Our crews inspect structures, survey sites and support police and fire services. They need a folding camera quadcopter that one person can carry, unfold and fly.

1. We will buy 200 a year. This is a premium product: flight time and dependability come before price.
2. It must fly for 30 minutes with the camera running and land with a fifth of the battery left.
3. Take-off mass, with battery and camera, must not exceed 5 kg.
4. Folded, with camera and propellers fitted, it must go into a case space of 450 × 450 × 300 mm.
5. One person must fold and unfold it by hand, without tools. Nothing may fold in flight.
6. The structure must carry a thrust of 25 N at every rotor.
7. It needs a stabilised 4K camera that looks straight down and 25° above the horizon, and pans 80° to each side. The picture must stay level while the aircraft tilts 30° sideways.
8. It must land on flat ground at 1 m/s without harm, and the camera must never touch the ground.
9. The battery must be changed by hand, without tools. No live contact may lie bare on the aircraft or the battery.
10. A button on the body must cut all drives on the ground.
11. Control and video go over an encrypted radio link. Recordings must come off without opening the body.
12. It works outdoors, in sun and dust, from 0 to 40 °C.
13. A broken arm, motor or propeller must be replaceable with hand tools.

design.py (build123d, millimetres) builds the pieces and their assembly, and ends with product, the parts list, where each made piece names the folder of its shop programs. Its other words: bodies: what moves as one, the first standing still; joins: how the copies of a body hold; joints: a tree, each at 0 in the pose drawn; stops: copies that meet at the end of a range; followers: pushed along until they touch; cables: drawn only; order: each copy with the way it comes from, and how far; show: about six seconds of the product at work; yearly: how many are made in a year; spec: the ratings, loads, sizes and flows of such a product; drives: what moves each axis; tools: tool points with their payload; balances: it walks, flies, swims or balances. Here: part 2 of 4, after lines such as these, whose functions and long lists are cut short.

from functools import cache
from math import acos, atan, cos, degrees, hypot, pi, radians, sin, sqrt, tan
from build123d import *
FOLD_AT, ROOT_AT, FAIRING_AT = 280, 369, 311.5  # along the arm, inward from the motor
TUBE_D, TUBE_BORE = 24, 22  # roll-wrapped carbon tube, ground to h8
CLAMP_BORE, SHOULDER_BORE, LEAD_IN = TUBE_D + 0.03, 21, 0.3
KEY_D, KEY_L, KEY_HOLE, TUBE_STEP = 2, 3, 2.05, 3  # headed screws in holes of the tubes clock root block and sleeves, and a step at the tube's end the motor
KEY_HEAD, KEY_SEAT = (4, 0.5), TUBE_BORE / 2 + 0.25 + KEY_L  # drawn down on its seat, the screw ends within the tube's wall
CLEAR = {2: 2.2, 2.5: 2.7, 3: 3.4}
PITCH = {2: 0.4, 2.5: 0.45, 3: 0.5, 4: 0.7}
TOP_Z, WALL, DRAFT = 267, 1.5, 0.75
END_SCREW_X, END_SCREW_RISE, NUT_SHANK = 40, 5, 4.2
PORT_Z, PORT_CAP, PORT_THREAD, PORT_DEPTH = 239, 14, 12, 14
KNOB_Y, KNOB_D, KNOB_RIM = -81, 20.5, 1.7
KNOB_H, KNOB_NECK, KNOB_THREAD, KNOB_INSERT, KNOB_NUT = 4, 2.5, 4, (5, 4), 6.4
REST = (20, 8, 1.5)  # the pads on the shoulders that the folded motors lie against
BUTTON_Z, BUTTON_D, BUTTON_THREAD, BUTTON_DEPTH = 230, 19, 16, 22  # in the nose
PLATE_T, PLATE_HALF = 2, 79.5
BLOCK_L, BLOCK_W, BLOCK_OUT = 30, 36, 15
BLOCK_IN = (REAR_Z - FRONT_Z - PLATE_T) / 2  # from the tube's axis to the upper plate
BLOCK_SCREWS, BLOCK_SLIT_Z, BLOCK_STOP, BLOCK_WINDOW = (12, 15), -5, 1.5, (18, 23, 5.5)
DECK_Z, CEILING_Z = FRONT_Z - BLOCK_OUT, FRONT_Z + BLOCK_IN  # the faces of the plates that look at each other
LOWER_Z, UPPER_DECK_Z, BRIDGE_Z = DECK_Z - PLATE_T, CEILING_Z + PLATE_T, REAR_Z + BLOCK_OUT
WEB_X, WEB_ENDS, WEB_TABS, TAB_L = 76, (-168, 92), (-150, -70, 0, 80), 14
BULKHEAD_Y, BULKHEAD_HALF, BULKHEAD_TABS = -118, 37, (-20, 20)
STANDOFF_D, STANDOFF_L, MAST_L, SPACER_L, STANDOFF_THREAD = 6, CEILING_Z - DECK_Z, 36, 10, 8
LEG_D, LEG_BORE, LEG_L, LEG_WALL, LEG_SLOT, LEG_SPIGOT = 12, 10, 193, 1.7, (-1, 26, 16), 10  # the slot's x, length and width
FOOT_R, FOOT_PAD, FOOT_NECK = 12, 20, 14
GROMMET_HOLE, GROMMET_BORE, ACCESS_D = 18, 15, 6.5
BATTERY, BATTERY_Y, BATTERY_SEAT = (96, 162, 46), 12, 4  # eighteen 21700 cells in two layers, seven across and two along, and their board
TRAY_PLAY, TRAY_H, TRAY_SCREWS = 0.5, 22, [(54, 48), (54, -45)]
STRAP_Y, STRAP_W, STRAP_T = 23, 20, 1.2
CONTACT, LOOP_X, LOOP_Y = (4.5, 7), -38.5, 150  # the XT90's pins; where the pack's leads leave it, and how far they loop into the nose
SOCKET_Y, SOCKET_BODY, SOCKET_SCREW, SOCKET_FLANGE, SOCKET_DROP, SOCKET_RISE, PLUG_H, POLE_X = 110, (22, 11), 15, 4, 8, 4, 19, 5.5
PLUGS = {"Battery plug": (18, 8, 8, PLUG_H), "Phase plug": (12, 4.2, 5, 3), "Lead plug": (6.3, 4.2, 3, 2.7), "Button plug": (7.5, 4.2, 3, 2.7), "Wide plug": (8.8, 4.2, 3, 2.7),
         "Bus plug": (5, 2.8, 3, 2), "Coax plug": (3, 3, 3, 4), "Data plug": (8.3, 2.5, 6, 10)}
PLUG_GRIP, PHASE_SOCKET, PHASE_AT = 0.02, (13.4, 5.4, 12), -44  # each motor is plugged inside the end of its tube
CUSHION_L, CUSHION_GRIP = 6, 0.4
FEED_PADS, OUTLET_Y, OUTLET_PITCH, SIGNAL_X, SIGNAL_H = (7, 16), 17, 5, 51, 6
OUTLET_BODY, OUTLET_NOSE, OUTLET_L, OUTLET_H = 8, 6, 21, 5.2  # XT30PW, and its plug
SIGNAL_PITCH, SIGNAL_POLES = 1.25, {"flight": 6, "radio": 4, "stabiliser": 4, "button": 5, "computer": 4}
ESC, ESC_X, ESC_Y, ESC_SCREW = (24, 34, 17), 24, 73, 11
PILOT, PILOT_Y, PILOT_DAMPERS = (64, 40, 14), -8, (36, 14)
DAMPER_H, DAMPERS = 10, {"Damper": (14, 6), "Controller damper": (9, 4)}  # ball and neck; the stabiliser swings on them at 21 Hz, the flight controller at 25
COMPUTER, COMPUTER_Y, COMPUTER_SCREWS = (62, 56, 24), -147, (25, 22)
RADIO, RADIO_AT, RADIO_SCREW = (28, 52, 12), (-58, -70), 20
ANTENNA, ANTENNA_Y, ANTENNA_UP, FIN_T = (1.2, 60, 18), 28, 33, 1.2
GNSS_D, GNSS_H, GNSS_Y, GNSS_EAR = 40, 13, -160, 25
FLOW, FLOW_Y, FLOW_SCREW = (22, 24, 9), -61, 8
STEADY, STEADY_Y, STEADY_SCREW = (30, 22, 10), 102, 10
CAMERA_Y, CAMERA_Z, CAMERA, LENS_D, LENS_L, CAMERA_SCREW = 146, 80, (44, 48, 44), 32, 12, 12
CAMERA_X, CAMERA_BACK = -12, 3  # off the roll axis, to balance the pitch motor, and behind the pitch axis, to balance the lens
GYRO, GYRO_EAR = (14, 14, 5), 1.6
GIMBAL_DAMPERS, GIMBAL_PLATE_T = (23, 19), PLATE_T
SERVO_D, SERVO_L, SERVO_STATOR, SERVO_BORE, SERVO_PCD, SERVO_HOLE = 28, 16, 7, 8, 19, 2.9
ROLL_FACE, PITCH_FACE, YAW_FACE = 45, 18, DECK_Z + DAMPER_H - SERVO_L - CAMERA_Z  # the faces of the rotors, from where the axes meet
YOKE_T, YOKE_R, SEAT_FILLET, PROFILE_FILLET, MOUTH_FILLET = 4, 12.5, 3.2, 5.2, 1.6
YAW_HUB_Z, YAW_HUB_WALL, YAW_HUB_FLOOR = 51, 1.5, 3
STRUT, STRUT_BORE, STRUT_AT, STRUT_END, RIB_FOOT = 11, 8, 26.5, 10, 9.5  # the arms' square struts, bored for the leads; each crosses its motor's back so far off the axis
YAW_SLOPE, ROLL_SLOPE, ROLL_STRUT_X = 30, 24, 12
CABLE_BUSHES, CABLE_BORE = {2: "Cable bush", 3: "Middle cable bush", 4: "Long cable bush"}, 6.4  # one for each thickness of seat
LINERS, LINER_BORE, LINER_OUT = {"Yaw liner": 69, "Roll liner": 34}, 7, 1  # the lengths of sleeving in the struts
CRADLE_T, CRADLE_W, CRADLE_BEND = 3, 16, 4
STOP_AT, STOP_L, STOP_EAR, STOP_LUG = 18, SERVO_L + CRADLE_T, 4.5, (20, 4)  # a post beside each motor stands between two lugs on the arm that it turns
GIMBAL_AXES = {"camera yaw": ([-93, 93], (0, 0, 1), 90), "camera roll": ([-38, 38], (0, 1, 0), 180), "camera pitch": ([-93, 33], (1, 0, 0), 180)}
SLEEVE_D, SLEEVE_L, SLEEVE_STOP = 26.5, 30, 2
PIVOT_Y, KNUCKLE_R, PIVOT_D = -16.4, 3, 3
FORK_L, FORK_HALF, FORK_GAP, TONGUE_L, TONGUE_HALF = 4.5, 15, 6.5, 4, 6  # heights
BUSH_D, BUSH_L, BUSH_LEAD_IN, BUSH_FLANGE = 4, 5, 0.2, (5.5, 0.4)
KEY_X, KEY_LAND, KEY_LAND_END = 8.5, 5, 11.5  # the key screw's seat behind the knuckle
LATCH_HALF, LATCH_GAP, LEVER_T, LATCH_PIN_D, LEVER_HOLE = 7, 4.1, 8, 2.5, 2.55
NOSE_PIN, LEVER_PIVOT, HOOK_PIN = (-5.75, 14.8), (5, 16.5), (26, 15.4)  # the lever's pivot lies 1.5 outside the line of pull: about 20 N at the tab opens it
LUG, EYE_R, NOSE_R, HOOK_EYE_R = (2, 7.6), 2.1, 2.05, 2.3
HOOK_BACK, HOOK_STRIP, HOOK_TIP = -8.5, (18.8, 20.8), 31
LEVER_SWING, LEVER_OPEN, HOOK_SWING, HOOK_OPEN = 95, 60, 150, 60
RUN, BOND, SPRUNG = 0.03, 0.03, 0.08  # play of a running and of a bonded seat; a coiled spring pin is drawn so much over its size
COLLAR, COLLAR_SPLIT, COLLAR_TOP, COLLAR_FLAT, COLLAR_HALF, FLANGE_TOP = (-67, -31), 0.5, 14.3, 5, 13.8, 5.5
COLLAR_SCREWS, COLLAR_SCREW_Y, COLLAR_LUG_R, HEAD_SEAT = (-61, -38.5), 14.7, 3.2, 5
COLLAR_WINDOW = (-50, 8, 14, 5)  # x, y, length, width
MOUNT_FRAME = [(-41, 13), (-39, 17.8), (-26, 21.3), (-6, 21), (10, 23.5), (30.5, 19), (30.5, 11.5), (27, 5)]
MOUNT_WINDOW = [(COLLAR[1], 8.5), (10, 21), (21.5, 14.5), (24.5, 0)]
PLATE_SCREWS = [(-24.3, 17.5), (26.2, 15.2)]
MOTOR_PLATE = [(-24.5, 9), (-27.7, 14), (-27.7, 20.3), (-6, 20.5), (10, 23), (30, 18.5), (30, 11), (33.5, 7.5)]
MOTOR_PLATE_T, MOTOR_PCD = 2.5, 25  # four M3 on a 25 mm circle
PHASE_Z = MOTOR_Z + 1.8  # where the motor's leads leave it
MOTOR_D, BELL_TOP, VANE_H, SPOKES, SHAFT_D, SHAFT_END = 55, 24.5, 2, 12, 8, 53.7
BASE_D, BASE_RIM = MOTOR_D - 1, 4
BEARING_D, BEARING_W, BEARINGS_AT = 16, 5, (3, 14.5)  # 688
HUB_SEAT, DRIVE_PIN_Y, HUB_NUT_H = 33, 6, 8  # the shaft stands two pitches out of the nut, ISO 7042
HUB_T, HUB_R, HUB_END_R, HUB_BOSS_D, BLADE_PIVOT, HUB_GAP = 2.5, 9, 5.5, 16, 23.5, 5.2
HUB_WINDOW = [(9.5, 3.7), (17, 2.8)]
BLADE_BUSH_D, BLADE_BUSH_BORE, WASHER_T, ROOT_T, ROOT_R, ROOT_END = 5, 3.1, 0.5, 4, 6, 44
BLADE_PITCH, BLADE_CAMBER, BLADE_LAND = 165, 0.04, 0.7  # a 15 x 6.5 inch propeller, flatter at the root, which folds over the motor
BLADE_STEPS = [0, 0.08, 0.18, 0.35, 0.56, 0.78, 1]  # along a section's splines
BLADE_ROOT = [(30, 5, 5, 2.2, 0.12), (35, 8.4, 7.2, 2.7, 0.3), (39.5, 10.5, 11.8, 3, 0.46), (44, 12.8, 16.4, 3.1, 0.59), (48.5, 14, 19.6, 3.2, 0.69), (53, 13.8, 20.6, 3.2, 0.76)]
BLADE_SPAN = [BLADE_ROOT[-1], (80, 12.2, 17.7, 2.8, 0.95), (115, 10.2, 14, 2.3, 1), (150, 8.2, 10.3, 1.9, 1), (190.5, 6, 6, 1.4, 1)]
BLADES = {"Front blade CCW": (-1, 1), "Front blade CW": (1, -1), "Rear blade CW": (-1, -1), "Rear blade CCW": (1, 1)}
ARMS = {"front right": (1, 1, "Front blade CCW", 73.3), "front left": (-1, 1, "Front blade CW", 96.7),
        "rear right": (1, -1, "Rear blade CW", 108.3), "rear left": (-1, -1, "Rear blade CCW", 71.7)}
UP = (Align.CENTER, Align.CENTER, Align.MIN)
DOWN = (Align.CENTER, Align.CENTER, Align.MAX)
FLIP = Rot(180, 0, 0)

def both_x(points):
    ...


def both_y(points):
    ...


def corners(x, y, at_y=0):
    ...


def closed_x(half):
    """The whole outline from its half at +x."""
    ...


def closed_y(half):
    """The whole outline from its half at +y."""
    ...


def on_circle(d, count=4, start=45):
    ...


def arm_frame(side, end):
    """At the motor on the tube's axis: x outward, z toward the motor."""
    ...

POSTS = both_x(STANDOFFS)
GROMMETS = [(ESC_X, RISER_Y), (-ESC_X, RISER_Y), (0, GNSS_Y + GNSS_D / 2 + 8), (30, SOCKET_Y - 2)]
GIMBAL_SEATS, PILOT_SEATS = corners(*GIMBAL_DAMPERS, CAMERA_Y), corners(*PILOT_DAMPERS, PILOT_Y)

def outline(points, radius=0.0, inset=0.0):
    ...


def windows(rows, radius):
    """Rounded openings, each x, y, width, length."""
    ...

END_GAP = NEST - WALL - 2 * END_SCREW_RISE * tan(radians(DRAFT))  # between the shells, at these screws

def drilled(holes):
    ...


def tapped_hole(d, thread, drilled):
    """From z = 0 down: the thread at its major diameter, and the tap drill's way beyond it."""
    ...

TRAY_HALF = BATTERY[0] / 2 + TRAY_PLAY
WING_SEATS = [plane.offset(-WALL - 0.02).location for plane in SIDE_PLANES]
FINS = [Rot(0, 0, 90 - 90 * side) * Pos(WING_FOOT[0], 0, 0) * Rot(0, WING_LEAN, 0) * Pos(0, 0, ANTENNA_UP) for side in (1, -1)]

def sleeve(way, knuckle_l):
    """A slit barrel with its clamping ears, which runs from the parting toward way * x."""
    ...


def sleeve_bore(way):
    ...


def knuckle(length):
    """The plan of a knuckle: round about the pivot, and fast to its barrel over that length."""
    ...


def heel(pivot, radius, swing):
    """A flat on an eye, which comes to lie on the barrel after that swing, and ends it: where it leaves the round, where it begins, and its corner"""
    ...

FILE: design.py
def make_outer_sleeve():
    """Its tongue has no stop: the arm folds on until its motor lies against the body."""
    lug_y = LEVER_PIVOT[1] + EYE_R
    with BuildPart() as part:
        add(sleeve(1, TONGUE_L))
        extrude(knuckle(TONGUE_L), TONGUE_HALF, both=True)
        with BuildSketch(Plane.YZ.offset(LUG[0])):
            with Locations(*both_y([(lug_y / 2, (LATCH_HALF + LATCH_GAP) / 2)])):
                Rectangle(lug_y, LATCH_HALF - LATCH_GAP)
        extrude(amount=LUG[1] - LUG[0])
        with Locations((0, PIVOT_Y, 0)):
            Cylinder(BUSH_D / 2, 2 * TONGUE_HALF, mode=Mode.SUBTRACT)
        with Locations(LEVER_PIVOT):
            Cylinder(LATCH_PIN_D / 2, 2 * LATCH_HALF, mode=Mode.SUBTRACT)
        add(sleeve_bore(1), mode=Mode.SUBTRACT)
    return part.part


def make_fold_bush():
    """Bonded into the tongue. The heavy spring pin rubs in the pair with about 1 N m; the arm's weight asks 0.65 with the aircraft on its side."""
    with BuildPart() as part:
        Cylinder((BUSH_D - BOND) / 2, BUSH_L, align=DOWN)
        chamfer(part.edges().sort_by(Axis.Z)[0], BUSH_LEAD_IN)
        Cylinder(BUSH_FLANGE[0] / 2, BUSH_FLANGE[1], align=UP)
        Cylinder(PIVOT_D / 2, 2 * BUSH_L, mode=Mode.SUBTRACT)
    return part.part


def make_latch_lever():
    """Its outer eye lies on the barrel, which stops it just past centre."""
    with BuildPart() as part:
        with BuildSketch() as plan:
            with Locations(LEVER_PIVOT):
                Circle(EYE_R)
            with Locations(HOOK_PIN):
                Circle(HOOK_PIN[1] - SLEEVE_D / 2)
            Polygon(*[(x, y + side * 0.9) for (x, y), side in ((LEVER_PIVOT, -1), (HOOK_PIN, -1), (HOOK_PIN, 1), (LEVER_PIVOT, 1))], align=None)
            fillet(plan.vertices().filter_by_position(Axis.X, LEVER_PIVOT[0], HOOK_PIN[0]), 1.6)
            Polygon(*heel(LEVER_PIVOT, EYE_R, LEVER_SWING), align=None)
            with Locations(LEVER_PIVOT, HOOK_PIN):
                Circle(LEVER_HOLE / 2, mode=Mode.SUBTRACT)
        extrude(amount=LEVER_T / 2, both=True)
    return part.part


def make_latch_hook():
    """A springy strip with a fork at each end: one for the lever, one for the pin that goes under the keeper's lip."""
    (under, over), (nose_x, nose_y), (pin_x, pin_y) = HOOK_STRIP, NOSE_PIN, HOOK_PIN
    face, neck, heel_x = nose_x + NOSE_R, pin_x - HOOK_EYE_R, pin_x + HOOK_EYE_R
    with BuildPart() as part:
        with BuildSketch() as plan:
            Polygon((nose_x - NOSE_R, nose_y), (face, nose_y), (face, under), (neck, under), (neck, pin_y), (heel_x, pin_y), (heel_x, over - 1),
                    (HOOK_TIP, over - 1), (HOOK_TIP, over), (HOOK_BACK, over), align=None)
            for corner, radius in (((HOOK_BACK, over), 2.4), ((face, under), 1.3), ((neck, under), 1.3), ((heel_x, over - 1), 1.3)):
                fillet(plan.vertices().sort_by_distance((*corner, 0))[0], radius)
            for centre, radius, hole in ((NOSE_PIN, NOSE_R, LATCH_PIN_D + BOND), (HOOK_PIN, HOOK_EYE_R, LATCH_PIN_D)):
                with Locations(centre):
                    Circle(radius)
                    Circle(hole / 2, mode=Mode.SUBTRACT)
        extrude(amount=LATCH_HALF, both=True)
        with Locations((0, under, 0)):
            Box(2 * HOOK_TIP, under, 2 * LATCH_GAP, align=(Align.CENTER, Align.MAX, Align.CENTER), mode=Mode.SUBTRACT)
    return part.part


# ---- Motor mount ----
def collar_half():
    section = [(COLLAR_FLAT, COLLAR_TOP), (COLLAR_HALF, FLANGE_TOP), (COLLAR_HALF, COLLAR_SPLIT)]
    with BuildPart() as part:
        extrude(Plane.YZ.offset(COLLAR[0]) * outline(closed_x(section)), COLLAR[1] - COLLAR[0], dir=(1, 0, 0))
        with BuildSketch(Plane.XY.offset(COLLAR_SPLIT)):
            with Locations((sum(COLLAR) / 2, 0)):
                Rectangle(COLLAR[1] - COLLAR[0], 2 * COLLAR_HALF)
            with Locations(*[(x, 0) for x in COLLAR_SCREWS]):
                SlotCenterToCenter(2 * COLLAR_SCREW_Y, 2 * COLLAR_LUG_R, rotation=90)
            for amount in (1.6, -1.6):  # rounds the inside corners
                offset(amount=amount)
        extrude(amount=FLANGE_TOP - COLLAR_SPLIT)
        extrude(windows([(COLLAR_WINDOW[0], side * COLLAR_WINDOW[1], *COLLAR_WINDOW[2:]) for side in (1, -1)], 2), COLLAR_TOP, mode=Mode.SUBTRACT)
    return part.part


COLLAR_HOLES = both_y([(x, COLLAR_SCREW_Y) for x in COLLAR_SCREWS])


def make_mount_cap():
    with BuildPart() as part:
        add(collar_half())
        with Locations((sum(COLLAR) / 2, 0, 0)):
            Cylinder(CLAMP_BORE / 2, COLLAR[1] - COLLAR[0], rotation=(0, 90, 0), mode=Mode.SUBTRACT)
        with Locations(*[(x, y, FLANGE_TOP) for x, y in COLLAR_HOLES]):
            Cylinder(HEAD_SEAT / 2, 5, align=UP, mode=Mode.SUBTRACT)
            Cylinder(CLEAR[2.5] / 2, FLANGE_TOP, align=DOWN, mode=Mode.SUBTRACT)
    return part.part


def make_motor_mount():
    """Lies on its split face. The frame stops the tube, whose stepped end lies on it and sets the motor upright."""
    with BuildPart() as part:
        add(collar_half())
        with BuildSketch(Plane.XY.offset(COLLAR_SPLIT)):
            add(outline(closed_y(MOUNT_FRAME), 1.6))
            add(outline(closed_y(MOUNT_WINDOW), 2.6), mode=Mode.SUBTRACT)
        extrude(amount=FLANGE_TOP - COLLAR_SPLIT)
        with Locations((sum(COLLAR) / 2, 0, 0)):
            Cylinder(CLAMP_BORE / 2, COLLAR[1] - COLLAR[0], rotation=(0, 90, 0), mode=Mode.SUBTRACT)
        with Locations(*COLLAR_HOLES, *both_y(PLATE_SCREWS)):
            Cylinder(1.25, COLLAR_TOP, align=UP, mode=Mode.SUBTRACT)
    return part.part


def make_socket_cushion():
    """Keeps the motor's connector from chafing in the tube, and rain from running down it."""
    with BuildPart() as part:
        with BuildSketch():
            Circle(TUBE_BORE / 2 + CUSHION_GRIP)
            with Locations((0, PHASE_Z)):
                add(plug_key(*PHASE_SOCKET[:2], -CUSHION_GRIP), mode=Mode.SUBTRACT)
        extrude(amount=CUSHION_L)
    return part.part


MOTOR_PLATE_HOLES = {3.2: on_circle(MOTOR_PCD), 2.6: [*on_circle(19, 2, 0), *on_circle(16, 2, 90), *on_circle(31, 3, 0)[:2]], CLEAR[2.5]: both_y(PLATE_SCREWS)}


def make_motor_plate():
    with BuildPart() as part:
        with BuildSketch():
            add(outline(closed_y(MOTOR_PLATE), 2.6))
            with Locations((29, 0)):
                SlotOverall(15, 4.4, rotation=90, mode=Mode.SUBTRACT)
            for radius, start in ((18, 152), (21, -28)):
                SlotArc(Edge.make_circle(radius, start_angle=start, end_angle=start + 56), 3.4, mode=Mode.SUBTRACT)
            Circle(SHAFT_D / 2 + 0.25, mode=Mode.SUBTRACT)
            add(drilled(MOTOR_PLATE_HOLES), mode=Mode.SUBTRACT)
        extrude(amount=MOTOR_PLATE_T)
    return part.part


# ---- Propeller ----
def hub_plan():
    slope = (HUB_R - HUB_END_R) / BLADE_PIVOT
    middle, end = [(x + r * slope, r * sqrt(1 - slope ** 2)) for x, r in ((0, HUB_R), (BLADE_PIVOT, HUB_END_R))]
    with BuildSketch() as sketch:
        Polygon(*closed_x([middle, end, (end[0], -end[1]), (middle[0], -middle[1])]), align=None)
        Circle(HUB_R)
        with Locations(*both_x([(BLADE_PIVOT, 0)])):
            Circle(HUB_END_R)
            Circle(1.6, mode=Mode.SUBTRACT)
        with PolarLocations(0, 2):
            add(outline(closed_y(HUB_WINDOW), 1.6), mode=Mode.SUBTRACT)
        Circle((SHAFT_D + RUN) / 2, mode=Mode.SUBTRACT)
    return sketch.sketch


def make_hub():
    with BuildPart() as part:
        extrude(hub_plan(), HUB_T)
        with BuildSketch(Plane.XY.offset(HUB_T)):
            Circle(HUB_BOSS_D / 2)
            Circle((SHAFT_D + RUN) / 2, mode=Mode.SUBTRACT)
        extrude(amount=HUB_GAP)
        with Locations(*both_y([(0, DRIVE_PIN_Y)])):
            Cylinder(1.05, HUB_T + HUB_GAP, align=UP, mode=Mode.SUBTRACT)  # for the motor's drive pins
    return part.part


def make_hub_plate():
    with BuildPart() as part:
        extrude(hub_plan(), HUB_T)
    return part.part


def make_blade_bush():
    with BuildPart() as part:
        Cylinder(BLADE_BUSH_D / 2, HUB_GAP, align=UP)
        chamfer(part.edges().filter_by(GeomType.CIRCLE), LEAD_IN)
        Cylinder(BLADE_BUSH_BORE / 2, HUB_GAP, align=UP, mode=Mode.SUBTRACT)
    return part.part


def blade_line(row, full_side, turn, face):
    """Points from the leading to the trailing edge: on the back (face 1), the camber line (0) or the underside (-1)."""
    radius, slim, full, thick, share = row
    leading, trailing = (turn * full, -turn * slim) if full_side == turn else (turn * slim, -turn * full)
    slope, chord, points = turn * share * BLADE_PITCH / (2 * pi * radius), slim + full, []
    for s in (0, 0.06, 0.16, 0.33, 0.55, 0.78, 1):
        y = leading + s * (trailing - leading)
        camber = BLADE_CAMBER * chord * (4 * s * (1 - s) - 0.9)
        half = BLADE_LAND / 2 + (thick - BLADE_LAND) / 2 * 3.5 * s ** 0.7 * (1 - s) ** 1.15
        points.append((radius - BLADE_PIVOT, y, y * slope + camber + face * half))
    return points


def blade_section(row, full_side, turn):
    back, under = blade_line(row, full_side, turn, 1), blade_line(row, full_side, turn, -1)
    return Face(Wire([Edge.make_spline([Vector(p) for p in back], parameters=BLADE_STEPS), Edge.make_line(back[-1], under[-1]),
                      Edge.make_spline([Vector(p) for p in under], parameters=BLADE_STEPS), Edge.make_line(under[0], back[0])]))


def blade(full_side, turn):
    """About its pivot: x outward, z the way it pulls."""
    with BuildPart() as part:
        with BuildSketch():
            with Locations(((ROOT_END - BLADE_PIVOT - ROOT_R) / 2, 0)):
                SlotOverall(ROOT_END - BLADE_PIVOT + ROOT_R, 2 * ROOT_R)
            Circle(BLADE_BUSH_D / 2 + 0.1, mode=Mode.SUBTRACT)
        extrude(amount=ROOT_T / 2, both=True)
        for rows in (BLADE_ROOT, BLADE_SPAN):
            loft([blade_section(row, full_side, turn) for row in rows])
    return part.part


def make_front_blade_ccw():
    return blade(*BLADES["Front blade CCW"])


def make_front_blade_cw():
    return blade(*BLADES["Front blade CW"])


def make_rear_blade_cw():
    return blade(*BLADES["Rear blade CW"])


def make_rear_blade_ccw():
    return blade(*BLADES["Rear blade CCW"])


# ---- Camera stabiliser: all but the plate and the stop post about the point where its axes meet ----
ROLL_BACK, PITCH_BACK = ROLL_FACE + SERVO_L, PITCH_FACE + SERVO_L
# the back of each motor, with z toward its rotor and its socket at -y
MOTOR_BACKS = {"camera yaw": Plane((0, 0, YAW_FACE + SERVO_L), x_dir=(-1, 0, 0), z_dir=(0, 0, -1)), "camera roll": Plane((0, -ROLL_BACK, 0), x_dir=(0, 0, 1), z_dir=(0, 1, 0)),
               "camera pitch": Plane((PITCH_BACK, 0, 0), x_dir=(0, -1, 0), z_dir=(-1, 0, 0))}
STOP_POSTS = {joint: on_circle(2 * STOP_AT, 1, angle) for joint, (_, _, angle) in GIMBAL_AXES.items()}


def servo_holes():
    with BuildSketch() as sketch:
        Circle(SERVO_BORE / 2)
        with Locations(*on_circle(SERVO_PCD)):
            Circle(SERVO_HOLE / 2)
    return sketch.sketch


def flanks(reach, half):
    """The tangents from a motor's seat to a width of two halves, so far along x."""
    leaving = atan(half / reach) + acos(YOKE_R / hypot(reach, half))
    return outline(closed_y([(YOKE_R * cos(leaving), YOKE_R * sin(leaving)), (reach, half)]))


def stator_seat(joint, strut_angle):
    """On the back of a motor, with an ear for the stop post."""
    with BuildSketch() as sketch:
        Circle(YOKE_R)
        add(flanks(STRUT_AT, STRUT / 2), rotation=strut_angle)
        add(flanks(STOP_AT + STOP_EAR / 2, STOP_EAR * sin(radians(60))), rotation=GIMBAL_AXES[joint][2])
        with Locations(*STOP_POSTS[joint]):
            Circle(STOP_EAR)
        add([servo_holes(), drilled({CLEAR[3]: STOP_POSTS[joint]})], mode=Mode.SUBTRACT)
    return sketch.sketch


def rotor_seat(joint, radius, neck):
    """On the face of a rotor, with the arm's neck, and a lug that meets the stop post at each end of the range."""
    (low, high), axis, post = GIMBAL_AXES[joint]
    sense = round(MOTOR_BACKS[joint].z_dir.dot(Vector(axis)))
    with BuildSketch() as sketch:
        Circle(radius)
        add(neck)
        for swing, side in ((low, sense), (high, -sense)):
            with Locations(Rot(0, 0, post - sense * swing) * Pos(STOP_LUG[0] / 2, side * (STANDOFF_D + STOP_LUG[1]) / 2)):
                RectangleRounded(*STOP_LUG, 1.5)
        for amount in (SEAT_FILLET, -SEAT_FILLET):  # rounds the inside corners
            offset(amount=amount)
        add(servo_holes(), mode=Mode.SUBTRACT)
    return sketch.sketch


def on_strut(back, slope, u, across=0.0):
    """In an arm's profile, u along the axis of the motor that it carries and v away from it: the point at u on a line so far outside the strut's axis."""
    return u, STRUT_AT + (back - u) * tan(radians(slope)) + across / cos(radians(slope))


def strut_end(back, slope, across=0.0, beyond=0.0):
    run, c, s = STRUT_END + beyond, cos(radians(slope)), sin(radians(slope))
    return back + run * c + across * s, STRUT_AT - run * s + across * c


def elbow(back, slope):
    """The profile round the strut's end, down its rib and round the motor's seat."""
    foot = -STOP_AT - STOP_EAR
    return [strut_end(back, slope, STRUT / 2), strut_end(back, slope, -STRUT / 2), (back + YOKE_T, RIB_FOOT), (back + YOKE_T, foot), (back, foot), on_strut(back, slope, back, -STRUT / 2)]


def arm_profile(points, inside_corners):
    """inside_corners: the places for each radius."""
    with BuildSketch() as sketch:
        Polygon(*points[::-1], align=None)
        for radius, places in inside_corners.items():
            fillet([sketch.vertices().sort_by_distance((*corner, 0))[0] for corner in places], radius)
    return sketch.sketch


YAW_PROFILE, ROLL_PROFILE = Plane((0, 0, 0), x_dir=(0, -1, 0), z_dir=(-1, 0, 0)), Plane((0, 0, 0), x_dir=(1, 0, 0), z_dir=(0, 0, -1))


def strut_mouth(profile, back, slope):
    """On the strut's end, looking into its bore."""
    mouth, inside = [profile.from_local_coords(strut_end(back, slope, beyond=run)) for run in (0, -1)]
    return Plane(mouth, z_dir=inside - mouth)


YAW_BORE, ROLL_BORE = (strut_mouth(YAW_PROFILE, ROLL_BACK, YAW_SLOPE), 69), (strut_mouth(ROLL_PROFILE, PITCH_BACK, ROLL_SLOPE), 37.5)  # and depth


def make_stabiliser_plate():
    x, y = GIMBAL_DAMPERS
    with BuildPart() as part:
        with BuildSketch():
            add(outline(closed_x([(8, STOP_AT + STOP_EAR), (x - 2, y + 9), (x + 9, y - 1), (15, 6), (15, -6), (x + 9, 1 - y), (x - 2, -y - 9), (10, -15)]), 4))
            add([servo_holes(), drilled({CLEAR[3]: STOP_POSTS["camera yaw"], DAMPERS["Damper"][1]: corners(x, y)})], mode=Mode.SUBTRACT)
        extrude(amount=GIMBAL_PLATE_T)
    return part.part


def make_stop_post():
    with BuildPart() as part:
        Cylinder(STANDOFF_D / 2, STOP_L, align=UP)
        chamfer(part.edges().filter_by(GeomType.CIRCLE), LEAD_IN)
        with Locations(FLIP):
            add(tapped_hole(3, STANDOFF_THREAD, STANDOFF_THREAD + 1.5), mode=Mode.SUBTRACT)
    return part.part


def make_yaw_arm():
    """A hollow hub under the yaw motor, and a bored strut that slopes down to the back of the roll motor."""
    radius, face, roll, reach = SERVO_D / 2, MOTOR_BACKS["camera yaw"].offset(SERVO_L), MOTOR_BACKS["camera roll"], 2 * STOP_AT
    armpit = on_strut(ROLL_BACK, YAW_SLOPE, radius + 1, STRUT / 2)
    throat = ROLL_BACK - (YAW_HUB_Z - on_strut(ROLL_BACK, YAW_SLOPE, ROLL_BACK, -STRUT / 2)[1]) / tan(radians(YAW_SLOPE)), YAW_HUB_Z
    end = elbow(ROLL_BACK, YAW_SLOPE)
    profile = arm_profile([(-reach, YAW_FACE), (armpit[0], YAW_FACE), armpit, *end, throat, (-reach, YAW_HUB_Z)], {PROFILE_FILLET: [armpit, end[2], end[-1], throat]})
    with BuildPart() as part:
        extrude(face * rotor_seat("camera yaw", radius, outline(closed_x([(STRUT / 2, 0), (STRUT / 2, -2 * ROLL_BACK)]))), YAW_FACE - RIB_FOOT)
        with Locations(*both_x([(radius + reach / 2, 0, YAW_FACE - YAW_HUB_FLOOR)])):  # under the lugs
            Box(reach, reach, YAW_FACE, align=DOWN, mode=Mode.SUBTRACT)
        extrude(roll * stator_seat("camera roll", 0), -YOKE_T)
        extrude(YAW_PROFILE * profile, reach, both=True, mode=Mode.INTERSECT)
        with Locations(face.offset(YAW_HUB_FLOOR)):
            Cylinder(radius - YAW_HUB_WALL, YAW_FACE, align=UP, mode=Mode.SUBTRACT)
        with Locations(YAW_BORE[0]):
            Cylinder(STRUT_BORE / 2, YAW_BORE[1], align=UP, mode=Mode.SUBTRACT)
    return part.part


def make_roll_arm():
    """A seat on the roll motor, and a bored strut that runs forward to the back of the pitch motor."""
    end, neck = elbow(PITCH_BACK, ROLL_SLOPE), STOP_LUG[0]
    gusset = on_strut(PITCH_BACK, ROLL_SLOPE, neck + YOKE_T, STRUT / 2)
    start = [on_strut(PITCH_BACK, ROLL_SLOPE, ROLL_STRUT_X, -STRUT / 2), (ROLL_STRUT_X, ROLL_FACE - YOKE_T), (RIB_FOOT, ROLL_FACE - YOKE_T), (RIB_FOOT, ROLL_FACE), (neck, ROLL_FACE), gusset]
    profile = arm_profile([*start, *end[:3], (PITCH_BACK + YOKE_T, SERVO_BORE), (PITCH_BACK, SERVO_BORE), end[-1]], {PROFILE_FILLET: [gusset, end[2], end[-1]], MOUTH_FILLET: [start[1]]})
    with BuildPart() as part:
        extrude(ROLL_PROFILE * profile, STRUT / 2, both=True)
        extrude(MOTOR_BACKS["camera roll"].offset(SERVO_L) * rotor_seat("camera roll", YOKE_R, Rot(0, 0, 90) * flanks(neck, STRUT / 2)), YOKE_T)
        extrude(MOTOR_BACKS["camera pitch"] * stator_seat("camera pitch", 0), -YOKE_T)
        extrude(MOTOR_BACKS["camera pitch"] * servo_holes(), -YOKE_T, mode=Mode.SUBTRACT)
        with Locations(ROLL_BORE[0]):
            Cylinder(STRUT_BORE / 2, ROLL_BORE[1], align=UP, mode=Mode.SUBTRACT)
    return part.part


CRADLE_FLOOR, CRADLE_TOE = -CAMERA[2] / 2, CAMERA_X - CAMERA_SCREW - 5.5


def make_camera_cradle():
    """A bent strip: a seat on the pitch motor, and a floor under the camera."""
    inner, knee = PITCH_FACE - CRADLE_T, CRADLE_FLOOR + CRADLE_BEND
    with BuildPart() as part:
        with BuildSketch(Plane.XZ) as front:
            Polygon((PITCH_FACE, knee + 1), (inner, knee + 1), (inner, CRADLE_FLOOR), (CRADLE_TOE, CRADLE_FLOOR), (CRADLE_TOE, CRADLE_FLOOR - CRADLE_T), (PITCH_FACE, CRADLE_FLOOR - CRADLE_T), align=None)
            for corner, radius in (((PITCH_FACE, CRADLE_FLOOR - CRADLE_T), CRADLE_BEND + CRADLE_T), ((inner, CRADLE_FLOOR), CRADLE_BEND)):
                fillet(front.vertices().sort_by_distance((*corner, 0))[0], radius)
        extrude(amount=CRADLE_W / 2, both=True)
        fillet(part.edges().filter_by(Axis.Z).group_by(Axis.X)[0], CRADLE_BEND)
        extrude(MOTOR_BACKS["camera pitch"].offset(SERVO_L) * rotor_seat("camera pitch", YOKE_R, outline(closed_x([(CRADLE_W / 2, 0), (CRADLE_W / 2, knee)]))), CRADLE_T)
        with Locations(*[(CAMERA_X + side * CAMERA_SCREW, 0, CRADLE_FLOOR) for side in (1, -1)]):
            Cylinder(CLEAR[3] / 2, CRADLE_T, align=DOWN, mode=Mode.SUBTRACT)
    return part.part


# ---- Standard parts ----
def socket_screw(d, length, button=False):
    head_d, head_h, key = ({2.5: (4.7, 1.4, 1.5), 3: (5.7, 1.65, 2)} if button else {2: (3.8, 2, 1.5), 2.5: (4.5, 2.5, 2), 3: (5.5, 3, 2.5)})[d]
    with BuildPart() as part:
        with BuildSketch(Plane.XZ):
            with BuildLine():
                rim, crown = (head_d / 2, 0.25 if button else 0.9 * head_h), (0.65 * key if button else 0.45 * head_d, head_h)
                Polyline(crown, (0, head_h), (0, -length), (0.38 * d, -length), (d / 2, 0.12 * d - length), (d / 2, 0), (head_d / 2, 0), rim)
                RadiusArc(rim, crown, -0.55 * head_d)
            make_face()
        revolve(axis=Axis.Z)
        with BuildSketch(Plane.XY.offset(head_h)):
            RegularPolygon(key / 2, 6, major_radius=False)
        extrude(amount=-0.55 * head_h, mode=Mode.SUBTRACT)
    return part.part

def ring(outside, bore, height, start=0.0):
    with BuildPart() as part:
        with BuildSketch(Plane.XY.offset(start)):
            Circle(outside / 2)
            Circle(bore / 2, mode=Mode.SUBTRACT)
        extrude(amount=height)
    return part.part


def nut(d, flats, height, collar=0.0):
    with BuildPart() as part:
        with BuildSketch():
            RegularPolygon(flats / 2, 6, major_radius=False)
        extrude(amount=height)
        with BuildSketch(Plane.XZ):
            Polygon((d / 2, 0), (flats / 2 - 0.1, 0), (0.6 * flats, 0.25 * height), (0.6 * flats, 0.75 * height), (flats / 2 - 0.1, height), (d / 2, height), align=None)
        revolve(axis=Axis.Z, mode=Mode.INTERSECT)
        if collar:
            add(ring(flats - 0.5, d, collar, height))
    return part.part


def dowel(d, length):
    with BuildPart() as part:
        Cylinder(d / 2, length, align=UP)
        chamfer(part.edges().filter_by(GeomType.CIRCLE), d / 10)
    return part.part


def set_screw(d, length):
    with BuildPart() as part:
        Cylinder(d / 2, length, align=DOWN)
        chamfer(part.edges().sort_by(Axis.Z)[0], 0.12 * d)
        with BuildSketch():
            RegularPolygon(1.3 / 2, 6, major_radius=False)
        extrude(amount=-1.2, mode=Mode.SUBTRACT)
    return part.part


def make_key_screw():
    with BuildPart() as part:
        Cylinder(KEY_D / 2, KEY_L, align=DOWN)
        chamfer(part.edges().sort_by(Axis.Z)[0], 0.12 * KEY_D)
        Cylinder(KEY_HEAD[0] / 2, KEY_HEAD[1], align=UP)
        with BuildSketch(Plane.XY.offset(KEY_HEAD[1])):
            RegularPolygon(1.3 / 2, 6, major_radius=False)
        extrude(amount=-1, mode=Mode.SUBTRACT)
    return part.part


def spring_pin(d, length):
    with BuildPart() as part:
        add(dowel(d + SPRUNG, length))
        Cylinder(d / 4, length, align=UP, mode=Mode.SUBTRACT)
    return part.part


KNOB_REACH = TOP_Z - BRIDGE_Z + 2.5


def make_hatch_screw():
    """Captive: its short thread is run through the hatch's insert, and the waist then turns freely in it. It is also the hatch's grip."""
    top = KNOB_NECK + KNOB_H
    with BuildPart() as part:
        with Locations((0, 0, KNOB_NECK)):
            Cylinder(KNOB_D / 2, KNOB_H, align=UP)
        chamfer(part.edges().filter_by(GeomType.CIRCLE), 0.6)
        add(ring(KNOB_D - 2 * KNOB_RIM, KNOB_D - 2 * KNOB_RIM - 0.8, -0.6, top), mode=Mode.SUBTRACT)
        with BuildSketch():  # the knurl
            with PolarLocations(KNOB_D / 2, 40):
                RegularPolygon(0.4, 4)
        extrude(amount=top, mode=Mode.SUBTRACT)
        Cylinder(KNOB_THREAD + 0.5, KNOB_NECK, align=UP)
        Cylinder(1.5, KNOB_REACH, align=DOWN)
        with Locations((0, 0, -KNOB_REACH)):
            Cylinder(KNOB_THREAD / 2, KNOB_THREAD, align=UP)
    return part.part


def make_hatch_nut():
    """From the face that bears on the underside of the bridge."""
    with BuildPart() as part:
        add([ring(KNOB_NUT + 0.09, KNOB_THREAD, 1.5), ring(8.7, KNOB_THREAD, -2)])
    return part.part


STUB_L, ARM_TUBE_L = ROOT_AT + BLOCK_L / 2 - BLOCK_STOP - FOLD_AT - SLEEVE_STOP, FOLD_AT - SLEEVE_STOP + COLLAR[1]


def tube(length, holes):
    """Along x, with a hole in one wall at each distance and angle about the axis."""
    with BuildPart() as part:
        with BuildSketch(Plane.YZ):
            Circle(TUBE_D / 2)
            Circle(TUBE_BORE / 2, mode=Mode.SUBTRACT)
        extrude(amount=length)
        with Locations(*[Pos(x, 0, 0) * Rot(angle, 0, 0) for x, angle in holes]):
            Cylinder(KEY_HOLE / 2, TUBE_D, align=UP, mode=Mode.SUBTRACT)
    return part.part


def make_stub_tube():
    """The sleeve's hole is drilled on both sides, so that one tube serves left and right."""
    return tube(STUB_L, [(BLOCK_L / 2 - BLOCK_STOP + BLOCK_SCREWS[0], 180), *[(STUB_L + SLEEVE_STOP - KEY_X, angle) for angle in (90, -90)]])


def make_arm_tube():
    with BuildPart() as part:
        add(tube(ARM_TUBE_L + TUBE_STEP, [(KEY_X - SLEEVE_STOP, angle) for angle in (90, -90)]))
        with Locations((ARM_TUBE_L, 0, -FLANGE_TOP - RUN)):
            Box(TUBE_STEP, TUBE_D, TUBE_D, align=(Align.MIN, Align.CENTER, Align.MIN), mode=Mode.SUBTRACT)
    return part.part


def make_foot():
    """From the end of its tube."""
    with BuildPart() as part:
        with Locations((0, 0, FOOT_PAD - FOOT_R)):
            Sphere(FOOT_R)
            Cylinder(LEG_D / 2 + 3, FOOT_PAD - FOOT_R + FOOT_NECK, align=DOWN)
        Cylinder(LEG_D / 2, FOOT_NECK, align=DOWN, mode=Mode.SUBTRACT)
    return part.part


def make_arm_rest():
    with BuildPart() as part:
        with BuildSketch():
            RectangleRounded(*REST[:2], 2)
        extrude(amount=REST[2])
    return part.part


def make_shell_nut():
    """From the face that bears on the inside of the wall."""
    with BuildPart() as part:
        add([ring(NUT_SHANK + 0.09, 3, WALL + END_GAP), ring(5.6, 3, -1.5)])
    return part.part


def make_grommet():
    with BuildPart() as part:
        add(ring(GROMMET_HOLE + 3, GROMMET_BORE, PLATE_T + 2.4, -1.2))
        add(ring(GROMMET_HOLE + 4, GROMMET_HOLE, PLATE_T), mode=Mode.SUBTRACT)
    return part.part


def make_cable_bush(length):
    with BuildPart() as part:
        add([ring(SERVO_BORE + 0.08, CABLE_BORE, -length), ring(SERVO_BORE + 3, CABLE_BORE, 1)])
    return part.part


def make_strut_liner(length):
    return ring(STRUT_BORE + 0.08, LINER_BORE, -length)


def damper(d, neck):
    """A hollow ball that is buttoned into a plate at each end."""
    r, middle = neck / 2, DAMPER_H / 2
    with BuildPart() as part:
        with BuildSketch(Plane.XZ):
            with BuildLine():
                end = Polyline((r - 1, 0.7), (r - 1, -PLATE_T - 1.2), (r + 0.3, -PLATE_T - 1.2), (r + 0.8, -PLATE_T), (r, -PLATE_T), (r, 0), (r + 1, 0))
                mirror(end, Plane.XZ.offset(-middle))
                ThreePointArc((r + 1, 0), (d / 2, middle), (r + 1, DAMPER_H))
                ThreePointArc((r - 1, 0.7), (d / 2 - 0.8, middle), (r - 1, DAMPER_H - 0.7))
            make_face()
        revolve(axis=Axis.Z)
    return part.part


def make_motor_base():
    with BuildPart() as part:
        add(ring(32, BEARING_D, 6))
        add(ring(BASE_D, MOTOR_D - 4, BASE_RIM))
        with BuildSketch():
            with PolarLocations(20.5, 4, 45):
                Rectangle(11, 4)
        extrude(amount=BASE_RIM)
        with Locations((-21, 0, 0)):
            Box(12, 11, 6, align=UP)  # the leads' outlet
        add(ring(19, BEARING_D, BEARINGS_AT[1] + BEARING_W))
        add(ring(BEARING_D, 14, BEARINGS_AT[1] - BEARINGS_AT[0] - BEARING_W, BEARINGS_AT[0] + BEARING_W))
        with Locations(*on_circle(MOTOR_PCD)):
            Cylinder(1.5, 6, align=UP, mode=Mode.SUBTRACT)
    return part.part


def make_motor_stator():
    with BuildPart() as part:
        with BuildSketch(Plane.XY.offset(8.5)):
            Circle(23.7)
            Circle(22.6, mode=Mode.SUBTRACT)
            with PolarLocations(23, 24, 7.5):
                Rectangle(3, 1, mode=Mode.SUBTRACT)
            Circle(14.5)
            Circle(9.5, mode=Mode.SUBTRACT)
        extrude(amount=8)
        with BuildSketch(Plane.XY.offset(6.5)):
            with PolarLocations(0, 24):
                Polygon((14, -1.6), (22.7, -2.3), (22.7, 2.3), (14, 1.6), align=None)  # the coils
        extrude(amount=12)
    return part.part


def make_motor_magnet_ring():
    with BuildPart() as part:
        add(ring(MOTOR_D, MOTOR_D - 3.6, BELL_TOP - 10, 7))
        with BuildSketch(Plane.XY.offset(8.5)):
            with PolarLocations(25, 28):
                Rectangle(1.8, 4.4)
        extrude(amount=8)
    return part.part


def make_motor_bell():
    with BuildPart() as part:
        with BuildSketch(Plane.XY.offset(BELL_TOP - 3)):
            Circle(MOTOR_D / 2)
            Circle(MOTOR_D / 2 - 2.2, mode=Mode.SUBTRACT)
            with PolarLocations(20, SPOKES):
                Rectangle(13, 1)
            Circle(15.3)
            Circle(SHAFT_D / 2, mode=Mode.SUBTRACT)
        extrude(amount=3)
        add(ring(HUB_BOSS_D, SHAFT_D, HUB_SEAT - BELL_TOP, BELL_TOP))
        add(ring(10.4, SHAFT_D, BELL_TOP - 3 - BEARINGS_AT[1] - BEARING_W, BEARINGS_AT[1] + BEARING_W))
        with Locations(*both_y([(0, DRIVE_PIN_Y)])):
            with Locations((0, 0, HUB_SEAT)):
                Cylinder(1, 3, align=UP)
    return part.part


def make_motor_vanes():
    with BuildPart() as part:
        with BuildSketch(Plane.XY.offset(BELL_TOP)):
            with PolarLocations(20.8, SPOKES):
                with GridLocations(0, 5.2, 1, 2):
                    Rectangle(13.2, 0.9)
            Circle(15.6)
            Circle(13.9, mode=Mode.SUBTRACT)
        extrude(amount=VANE_H)
    return part.part


def make_motor_shaft():
    with BuildPart() as part:
        Cylinder(SHAFT_D / 2, SHAFT_END, align=UP)
        chamfer(part.edges().filter_by(GeomType.CIRCLE), LEAD_IN)
        add(ring(10.4, SHAFT_D - 1, -0.9, BEARINGS_AT[0]))  # the circlip
    return part.part


# ---- Other bought units ----
def case(size, holes, depth, edge=3.0):
    """A unit that stands on z = 0, with tapped M3 holes underneath."""
    with BuildPart() as part:
        with BuildSketch():
            RectangleRounded(size[0], size[1], edge)
        extrude(amount=size[2])
        chamfer(part.faces().sort_by(Axis.Z)[-1].edges(), 0.8)
        if holes:
            with Locations(*holes):
                Cylinder(1.5, depth, align=UP, mode=Mode.SUBTRACT)
    return part.part


def tapped(holes, depth, d=3, start=0):
    return [{"male": False, "d": d, "pitch": PITCH[d], "from": [x, y, start], "to": [x, y, start + depth]} for x, y in holes]


UNIT_THREAD = 5.5
ESC_HOLES, RADIO_HOLES, FLOW_HOLES = [both_y([(0, y)]) for y in (ESC_SCREW, RADIO_SCREW, FLOW_SCREW)]
STEADY_HOLES, SOCKET_HOLES, CAMERA_HOLES, GNSS_HOLES = [both_x([(x, 0)]) for x in (STEADY_SCREW, SOCKET_SCREW, CAMERA_SCREW, GNSS_EAR)]


def make_speed_controller():
    with BuildPart() as part:
        add(case(ESC, ESC_HOLES, UNIT_THREAD, 2))
        with Locations((0, 5, ESC[2])):
            with GridLocations(3.4, 0, 6, 1):
                Box(2, 12, 6, align=DOWN, mode=Mode.SUBTRACT)
    return part.part


def ears(size, holes, d, thickness):
    """A unit that stands on z = 0, with a flange for its holes."""
    with BuildPart() as part:
        add(case(size, [], 0, 2))
        with BuildSketch():
            RectangleRounded(2 * (holes[0][0] + d), size[1], 2)
            with Locations(*holes):
                Circle(d / 2, mode=Mode.SUBTRACT)
        extrude(amount=thickness)
    return part.part


def make_flight_controller():
    return ears(PILOT, corners(*PILOT_DAMPERS), DAMPERS["Controller damper"][1], PLATE_T)


def make_camera_gyro():
    return ears(GYRO, CAMERA_HOLES, 3.2, GYRO_EAR)


def make_video_computer():
    with BuildPart() as part:
        add(case(COMPUTER, corners(*COMPUTER_SCREWS), UNIT_THREAD))
        with Locations((0, 0, COMPUTER[2])):
            with GridLocations(4, 0, 13, 1):
                Box(2.4, COMPUTER[1], 6, align=DOWN, mode=Mode.SUBTRACT)
            Cylinder(18, 6, align=DOWN, mode=Mode.SUBTRACT)
        with BuildSketch(Plane.XY.offset(COMPUTER[2] - 6)):  # its fan
            Circle(7)
            with PolarLocations(11, 9):
                Rectangle(12, 1, rotation=25)
        extrude(amount=5)
    return part.part


def make_flow_sensor():
    with BuildPart() as part:
        add(case(FLOW, FLOW_HOLES, UNIT_THREAD))
        with Locations(*both_x([(5, 0, FLOW[2])])):
            Cylinder(4, 3, align=UP)
    return part.part


def make_satellite_receiver():
    with BuildPart() as part:
        Cylinder(GNSS_D / 2, GNSS_H, align=UP)
        fillet(part.edges().sort_by(Axis.Z)[-1], 4)
        with BuildSketch():
            SlotCenterToCenter(2 * GNSS_EAR, 9)
            with Locations(*GNSS_HOLES):
                Circle(1.6, mode=Mode.SUBTRACT)
        extrude(amount=2)
    return part.part


def make_battery():
    with BuildPart() as part:
        Box(*BATTERY, align=UP)
        fillet(part.edges(), 3)
    return part.part


def make_battery_strap():
    """Round the battery and the upper plate, from the plate's underside."""
    top, low = PLATE_T + BATTERY_SEAT + BATTERY[2], PLATE_T + TRAY_H
    with BuildPart() as part:
        with BuildSketch(Plane.XZ) as loop:
            Polygon(*closed_x([(BATTERY[0] / 2 + 0.3, top), (TRAY_HALF + WALL + 0.1, low + 2), (TRAY_HALF + WALL + 0.1, 0)]), align=None)
            fillet(loop.vertices().group_by(Axis.Y)[-1], 3)
            inside = loop.sketch
            offset(amount=STRAP_T)
            add(inside, mode=Mode.SUBTRACT)
        extrude(amount=STRAP_W / 2, both=True)
    return part.part


def make_battery_socket():
    """The male half, whose pins are dead while the pack is out. It hangs on the power board's leads, and is screwed up against the underside of the upper plate."""
    top = PLATE_T + SOCKET_RISE
    with BuildPart() as part:
        with BuildSketch():
            RectangleRounded(2 * SOCKET_SCREW + 8, SOCKET_BODY[1] + 3, 4)
            with Locations(*SOCKET_HOLES):
                Circle(1.5, mode=Mode.SUBTRACT)
        extrude(amount=-SOCKET_FLANGE)
        with BuildSketch(Plane.XY.offset(top)):
            RectangleRounded(*SOCKET_BODY, 2)
        extrude(amount=-top - SOCKET_DROP)
        add(Pos(0, 0, top) * plug_nose("Battery plug"), mode=Mode.SUBTRACT)
        with Locations(*both_x([(POLE_X, 0, top - PLUGS["Battery plug"][2])])):
            Cylinder(CONTACT[0] / 2, CONTACT[1], align=UP)
    return part.part


def make_battery_plug():
    """The female half, on the pack: its live contacts lie sleeved in their bores."""
    with BuildPart() as part:
        add(make_plug("Battery plug"))
        with Locations(*both_x([(POLE_X, 0, 0)])):
            Cylinder(CONTACT[0] / 2, PLUGS["Battery plug"][2], align=DOWN, mode=Mode.SUBTRACT)
    return part.part


def plug_key(width, height, grip=0.0):
    """A plug's section, with two corners cut so that it goes in one way only; a coaxial one is round."""
    x, y, cut = width / 2, height / 2, 0.3 * height
    with BuildSketch() as sketch:
        if width == height:
            Circle(x + grip)
        else:
            add(outline(closed_y([(-x, y), (x - cut, y), (x, y - cut)]), inset=-grip))
    return sketch.sketch


def plug_nose(name, grip=0.0):
    """What goes into the socket, from its mouth down."""
    width, height, inside, _ = PLUGS[name]
    with BuildPart() as part:
        extrude(plug_key(width, height, grip), inside, dir=(0, 0, -1))
    return part.part


def make_plug(name):
    width, height, _, outside = PLUGS[name]
    grip = {"Battery plug": 1, "Data plug": 1.2, "Phase plug": 0.6}.get(name, PLUG_GRIP)
    with BuildPart() as part:
        add(plug_nose(name, PLUG_GRIP))
        extrude(plug_key(width, height, grip), outside, dir=(0, 0, 1))
    return part.part


def make_phase_socket():
    with BuildPart() as part:
        extrude(plug_key(*PHASE_SOCKET[:2]), PHASE_SOCKET[2], dir=(0, 0, -1))
    return part.part


def with_sockets(name, unit):
    """The unit with a socket for each plug that its leads bring."""
    with BuildPart() as part:
        add(unit)
        for piece, place in SOCKETS[f"{name}-1"]:
            add(PLACES[name][0].inverse() * place * plug_nose(piece), mode=Mode.SUBTRACT)
    return part.part


def outlet_section(inset=0.0):
    return Plane.XZ * outline([(-5, 0), (3.5, 0), (5, 1.5), (5, OUTLET_H - 1.5), (3.5, OUTLET_H), (-5, OUTLET_H)], inset=inset)


def make_motor_outlet():
    """An XT30 socket on the board, looking along y."""
    with BuildPart() as part:
        extrude(Pos(0, -2, 0) * outlet_section(), OUTLET_BODY + 2, dir=(0, 1, 0))
        extrude(Pos(0, OUTLET_BODY, 0) * outlet_section(0.8 - PLUG_GRIP), OUTLET_NOSE, dir=(0, 1, 0))
    return part.part


def make_supply_plug():
    with BuildPart() as part:
        extrude(Pos(0, OUTLET_BODY, 0) * outlet_section(), OUTLET_L - OUTLET_BODY, dir=(0, 1, 0))
        extrude(Pos(0, OUTLET_BODY, 0) * outlet_section(0.8), OUTLET_NOSE, dir=(0, 1, 0), mode=Mode.SUBTRACT)
    return part.part


def make_signal_plug(poles):
    """A socket on the board, in one solid with its plug"""
    with BuildPart() as part:
        Box(4.2, poles * SIGNAL_PITCH + 3.2, 4, align=UP)
        Box(3.2, poles * SIGNAL_PITCH + 1.2, SIGNAL_H, align=UP)
    return part.part


def make_power_button():
    with BuildPart() as part:
        Cylinder(BUTTON_D / 2, 2, align=UP)
        chamfer(part.edges().sort_by(Axis.Z)[-1], 0.8)
        add(ring(BUTTON_D - 3.4, BUTTON_D - 4.2, 1, 1), mode=Mode.SUBTRACT)
        Cylinder(BUTTON_THREAD / 2, 12, align=DOWN)
        Cylinder(6.5, BUTTON_DEPTH, align=DOWN)
    return part.part


def make_service_port():
    with BuildPart() as part:
        Cylinder(PORT_CAP / 2, 1.5, align=UP)
        fillet(part.edges().sort_by(Axis.Z)[-1], 0.8)
        Cylinder(PORT_THREAD / 2, PORT_DEPTH, align=DOWN)
    return part.part


def make_antenna():
    with BuildPart() as part:
        Box(*ANTENNA)
    return part.part


def make_gimbal_stator():
    with BuildPart() as part:
        add(ring(SERVO_D, SERVO_BORE + 2.1, SERVO_STATOR))
        with Locations(*on_circle(SERVO_PCD)):
            Cylinder(1.25, UNIT_THREAD, align=UP, mode=Mode.SUBTRACT)
    return part.part


def make_gimbal_rotor():
    with BuildPart() as part:
        add(ring(SERVO_D, SERVO_BORE, SERVO_L - SERVO_STATOR - 0.3, SERVO_STATOR + 0.3))
        add(ring(SERVO_BORE + 2, SERVO_BORE, SERVO_L - 1, 1))
        with Locations(*[(x, y, SERVO_L) for x, y in on_circle(SERVO_PCD)]):
            Cylinder(1.25, UNIT_THREAD, align=DOWN, mode=Mode.SUBTRACT)
    return part.part


def make_camera():
    """Stands on its base, with its screws under its centre of mass, and looks along y."""
    front = CAMERA[1] / 2 - CAMERA_BACK
    with BuildPart() as part:
        add(Pos(0, -CAMERA_BACK, 0) * case(CAMERA, [(x, CAMERA_BACK) for x, _ in CAMERA_HOLES], UNIT_THREAD + 1))
        with BuildSketch(Plane.XZ.offset(-front)):
            with Locations((0, CAMERA[2] / 2)):
                Circle(LENS_D / 2)
        extrude(amount=-LENS_L)
        with Locations((0, front + LENS_L, CAMERA[2] / 2)):
            Cone(LENS_D / 2 - 2, 7, 4, rotation=(90, 0, 0), align=UP, mode=Mode.SUBTRACT)
    return part.part


# ---- Where each copy stands, and the order in which it goes in ----
PLACES, SOCKETS, BODIES, JOINS, JOINTS, STOPS, FOLLOWERS, DRIVES = {}, {}, {"frame": []}, [], [], [], [], []
X, Y, Z = Vector(1, 0, 0), Vector(0, 1, 0), Vector(0, 0, 1)


def point(frame, at):
    return [round(v, 4) for v in (frame * Pos(*at)).position]


def way(frame, direction):
    return [round(v, 6) for v in (frame * Pos(*direction)).position - frame.position]


def put(steps, piece, places, direction=None, travel=30, body="frame", **words):
    """Places copies of a piece, and adds their step. Without a direction, each comes in along its own z."""
    names = []
    for place in places:
        PLACES.setdefault(piece, []).append(place)
        names.append(f"{piece}-{len(PLACES[piece])}")
    BODIES.setdefault(body, []).extend(names)
    ways = [tuple(direction or way(place, Z)) for place in places]
    for each in dict.fromkeys(ways):
        straight = {} if "path" in words else {"from": list(each), "travel": travel}
        steps.append({"put": [name for name, w in zip(names, ways) if w == each], **straight, **words})
    return names


def put_unit(steps, parts, direction, travel=40):
    """The parts of one bought unit, each piece, place and body, in one step."""
    names = [put([], piece, [place], body=body)[0] for piece, place, body in parts]
    steps.append({"put": names, "from": list(direction), "travel": travel})
    return names


def put_group(steps, name, inner, direction, travel, **words):
    steps += [{"group": name, "steps": inner}, {"put": ["@" + name], "from": list(direction), "travel": travel, **words}]


def join(names, to, how):
    JOINS.extend([name, to, how] for name in names)


def hinge(name, on, frame, at, axis, **words):
    JOINTS.append({"name": name, "type": "hinge", "on": on, "moves": name, "at": point(frame, at), "axis": way(frame, axis), **words})


def above(spots, z, frame=Pos()):
    return [frame * Pos(x, y, z) for x, y in spots]


def under(spots, z, frame=Pos()):
    return [frame * Pos(x, y, z) * FLIP for x, y in spots]


def plug(steps, unit, place, piece, body="frame", beyond=()):
    """Pushes a plug into a unit's socket, and gives the point where its lead leaves it. beyond: its further way out of a narrow place."""
    inside, outside = PLUGS[piece][2:]
    SOCKETS.setdefault(unit, []).append((piece, place))
    words = {"path": [way(place, (0, 0, inside + 2)), *beyond]} if beyond else {}
    join(put(steps, piece, [place], travel=inside + 2, body=body, **words), unit, "press")  # held by its latch or its sprung contacts
    return tuple(point(place, (0, 0, outside)))


def upper_deck(steps):
    plate = put(steps, "Upper plate", [Pos(0, 0, CEILING_Z)])[0]
    join(put(steps, "Grommet", above(GROMMETS, CEILING_Z), travel=10), plate, "snap")
    join(put(steps, "Side web", [Pos(x - PLATE_T / 2, 0, DECK_Z) * Plane.YZ.location for x in (WEB_X, -WEB_X)], -Z), plate, "glue")
    join(put(steps, "Bulkhead", [Pos(0, BULKHEAD_Y + PLATE_T / 2, UPPER_DECK_Z) * Plane.XZ.location], Z), plate, "glue")
    put(steps, "Standoff", above(POSTS, DECK_Z), -Z)
    put(steps, "Screw M3x8", above(POSTS, UPPER_DECK_Z))
    balls = put(steps, "Controller damper", under(PILOT_SEATS, CEILING_Z), travel=10)
    join(balls, plate, "snap")
    join(balls, put(steps, "Flight controller", [Pos(0, PILOT_Y, CEILING_Z - DAMPER_H) * FLIP])[0], "snap")
    group, deck = [], Pos(0, 0, UPPER_DECK_Z)
    tray = put(group, "Battery tray", [deck])[0]
    join(put(group, "Insert", [*under(both_x(TRAY_SCREWS), UPPER_DECK_Z), *WING_SEATS], travel=10), tray, "press")  # knurled, and set in hot
    for fin in FINS:
        join(put(group, "Antenna", [Pos(0, ANTENNA_Y, 0) * deck * fin * Pos(ANTENNA[0] / 2, 0, 0)], way(fin, X), 10), tray, "glue")
    put_group(steps, "battery tray", group, Z, 30)
    put(steps, "Screw M3x6", under(both_x(TRAY_SCREWS), CEILING_Z))
    put(steps, "Receiver mast", above(GNSS_HOLES, UPPER_DECK_Z, Pos(0, GNSS_Y)))
    put(steps, "Screw M3x8", under(GNSS_HOLES, CEILING_Z, Pos(0, GNSS_Y)))
    put(steps, "Satellite receiver", [Pos(0, GNSS_Y, UPPER_DECK_Z + MAST_L)])
    put(steps, "Screw M3x8", above(GNSS_HOLES, UPPER_DECK_Z + MAST_L + 2, Pos(0, GNSS_Y)))
    for arm, (side, end, *_) in ARMS.items():
        frame, root = arm_frame(side, end) * Pos(-ROOT_AT, 0, 0), []
        block = put(root, "Root block", [frame])[0]
        join(put(root, "Stub tube", [frame * Pos(BLOCK_STOP - BLOCK_L / 2, 0, 0)], way(frame, X), 60), block, "clamp")
        put(root, "Key screw", under([(BLOCK_SCREWS[0], 0)], -KEY_SEAT, frame), travel=10)
        put_group(steps, f"{arm} root", root, Z * -end, 60)
        put(steps, "Screw M3x8", above(corners(*BLOCK_SCREWS), BLOCK_IN + PLATE_T, frame))


GIMBAL = Pos(0, CAMERA_Y, CAMERA_Z)
GYRO_SEAT = GIMBAL * Pos(CAMERA_X, 0, CRADLE_FLOOR - CRADLE_T) * FLIP  # under the cradle, on the camera's screws
SERVOS = {joint: GIMBAL * back.location for joint, back in MOTOR_BACKS.items()}
CARRIERS = {"frame": "Stabiliser plate-1", "camera yaw": "Yaw arm-1", "camera roll": "Roll arm-1", "camera pitch": "Camera cradle-1"}


def gimbal_motor(steps, joint, on):
    limits, axis, _ = GIMBAL_AXES[joint]
    parts = put_unit(steps, [("Gimbal stator", SERVOS[joint], on), ("Gimbal rotor", SERVOS[joint], joint)], way(SERVOS[joint], Z))
    hinge(joint, on, GIMBAL, (0, 0, 0), axis, range=limits)
    DRIVES.append({"joint": joint, "by": parts, "rated": 0.04, "peak": 0.1, "speed": 90, "brake": False})


def line_hole(steps, piece, place, body, travel=20):
    """The stabiliser's leads touch no bare edge where they bend or twist."""
    join(put(steps, piece, [place], travel=travel, body=body), CARRIERS[body], "press")


def fasten_stator(steps, joint, piece, through, body):
    put(steps, piece, under(on_circle(SERVO_PCD), -through, SERVOS[joint]), travel=12, body=body)
    line_hole(steps, CABLE_BUSHES[through], SERVOS[joint] * Pos(0, 0, -through) * FLIP, body)


def fasten_rotor(steps, joint, through):
    put(steps, "Screw M2.5x8", above(on_circle(SERVO_PCD), SERVO_L + through, SERVOS[joint]), travel=20, body=joint)
    line_hole(steps, CABLE_BUSHES[through], SERVOS[joint] * Pos(0, 0, SERVO_L + through), joint)


def stop_post(steps, joint, through, body):
    post = put(steps, "Stop post", above(STOP_POSTS[joint], 0, SERVOS[joint]), body=body)[0]
    put(steps, "Screw M3x8", under(STOP_POSTS[joint], -through, SERVOS[joint]), travel=12, body=body)
    STOPS.extend({"joint": joint, "at": at, "between": [CARRIERS[joint], post]} for at in GIMBAL_AXES[joint][0])
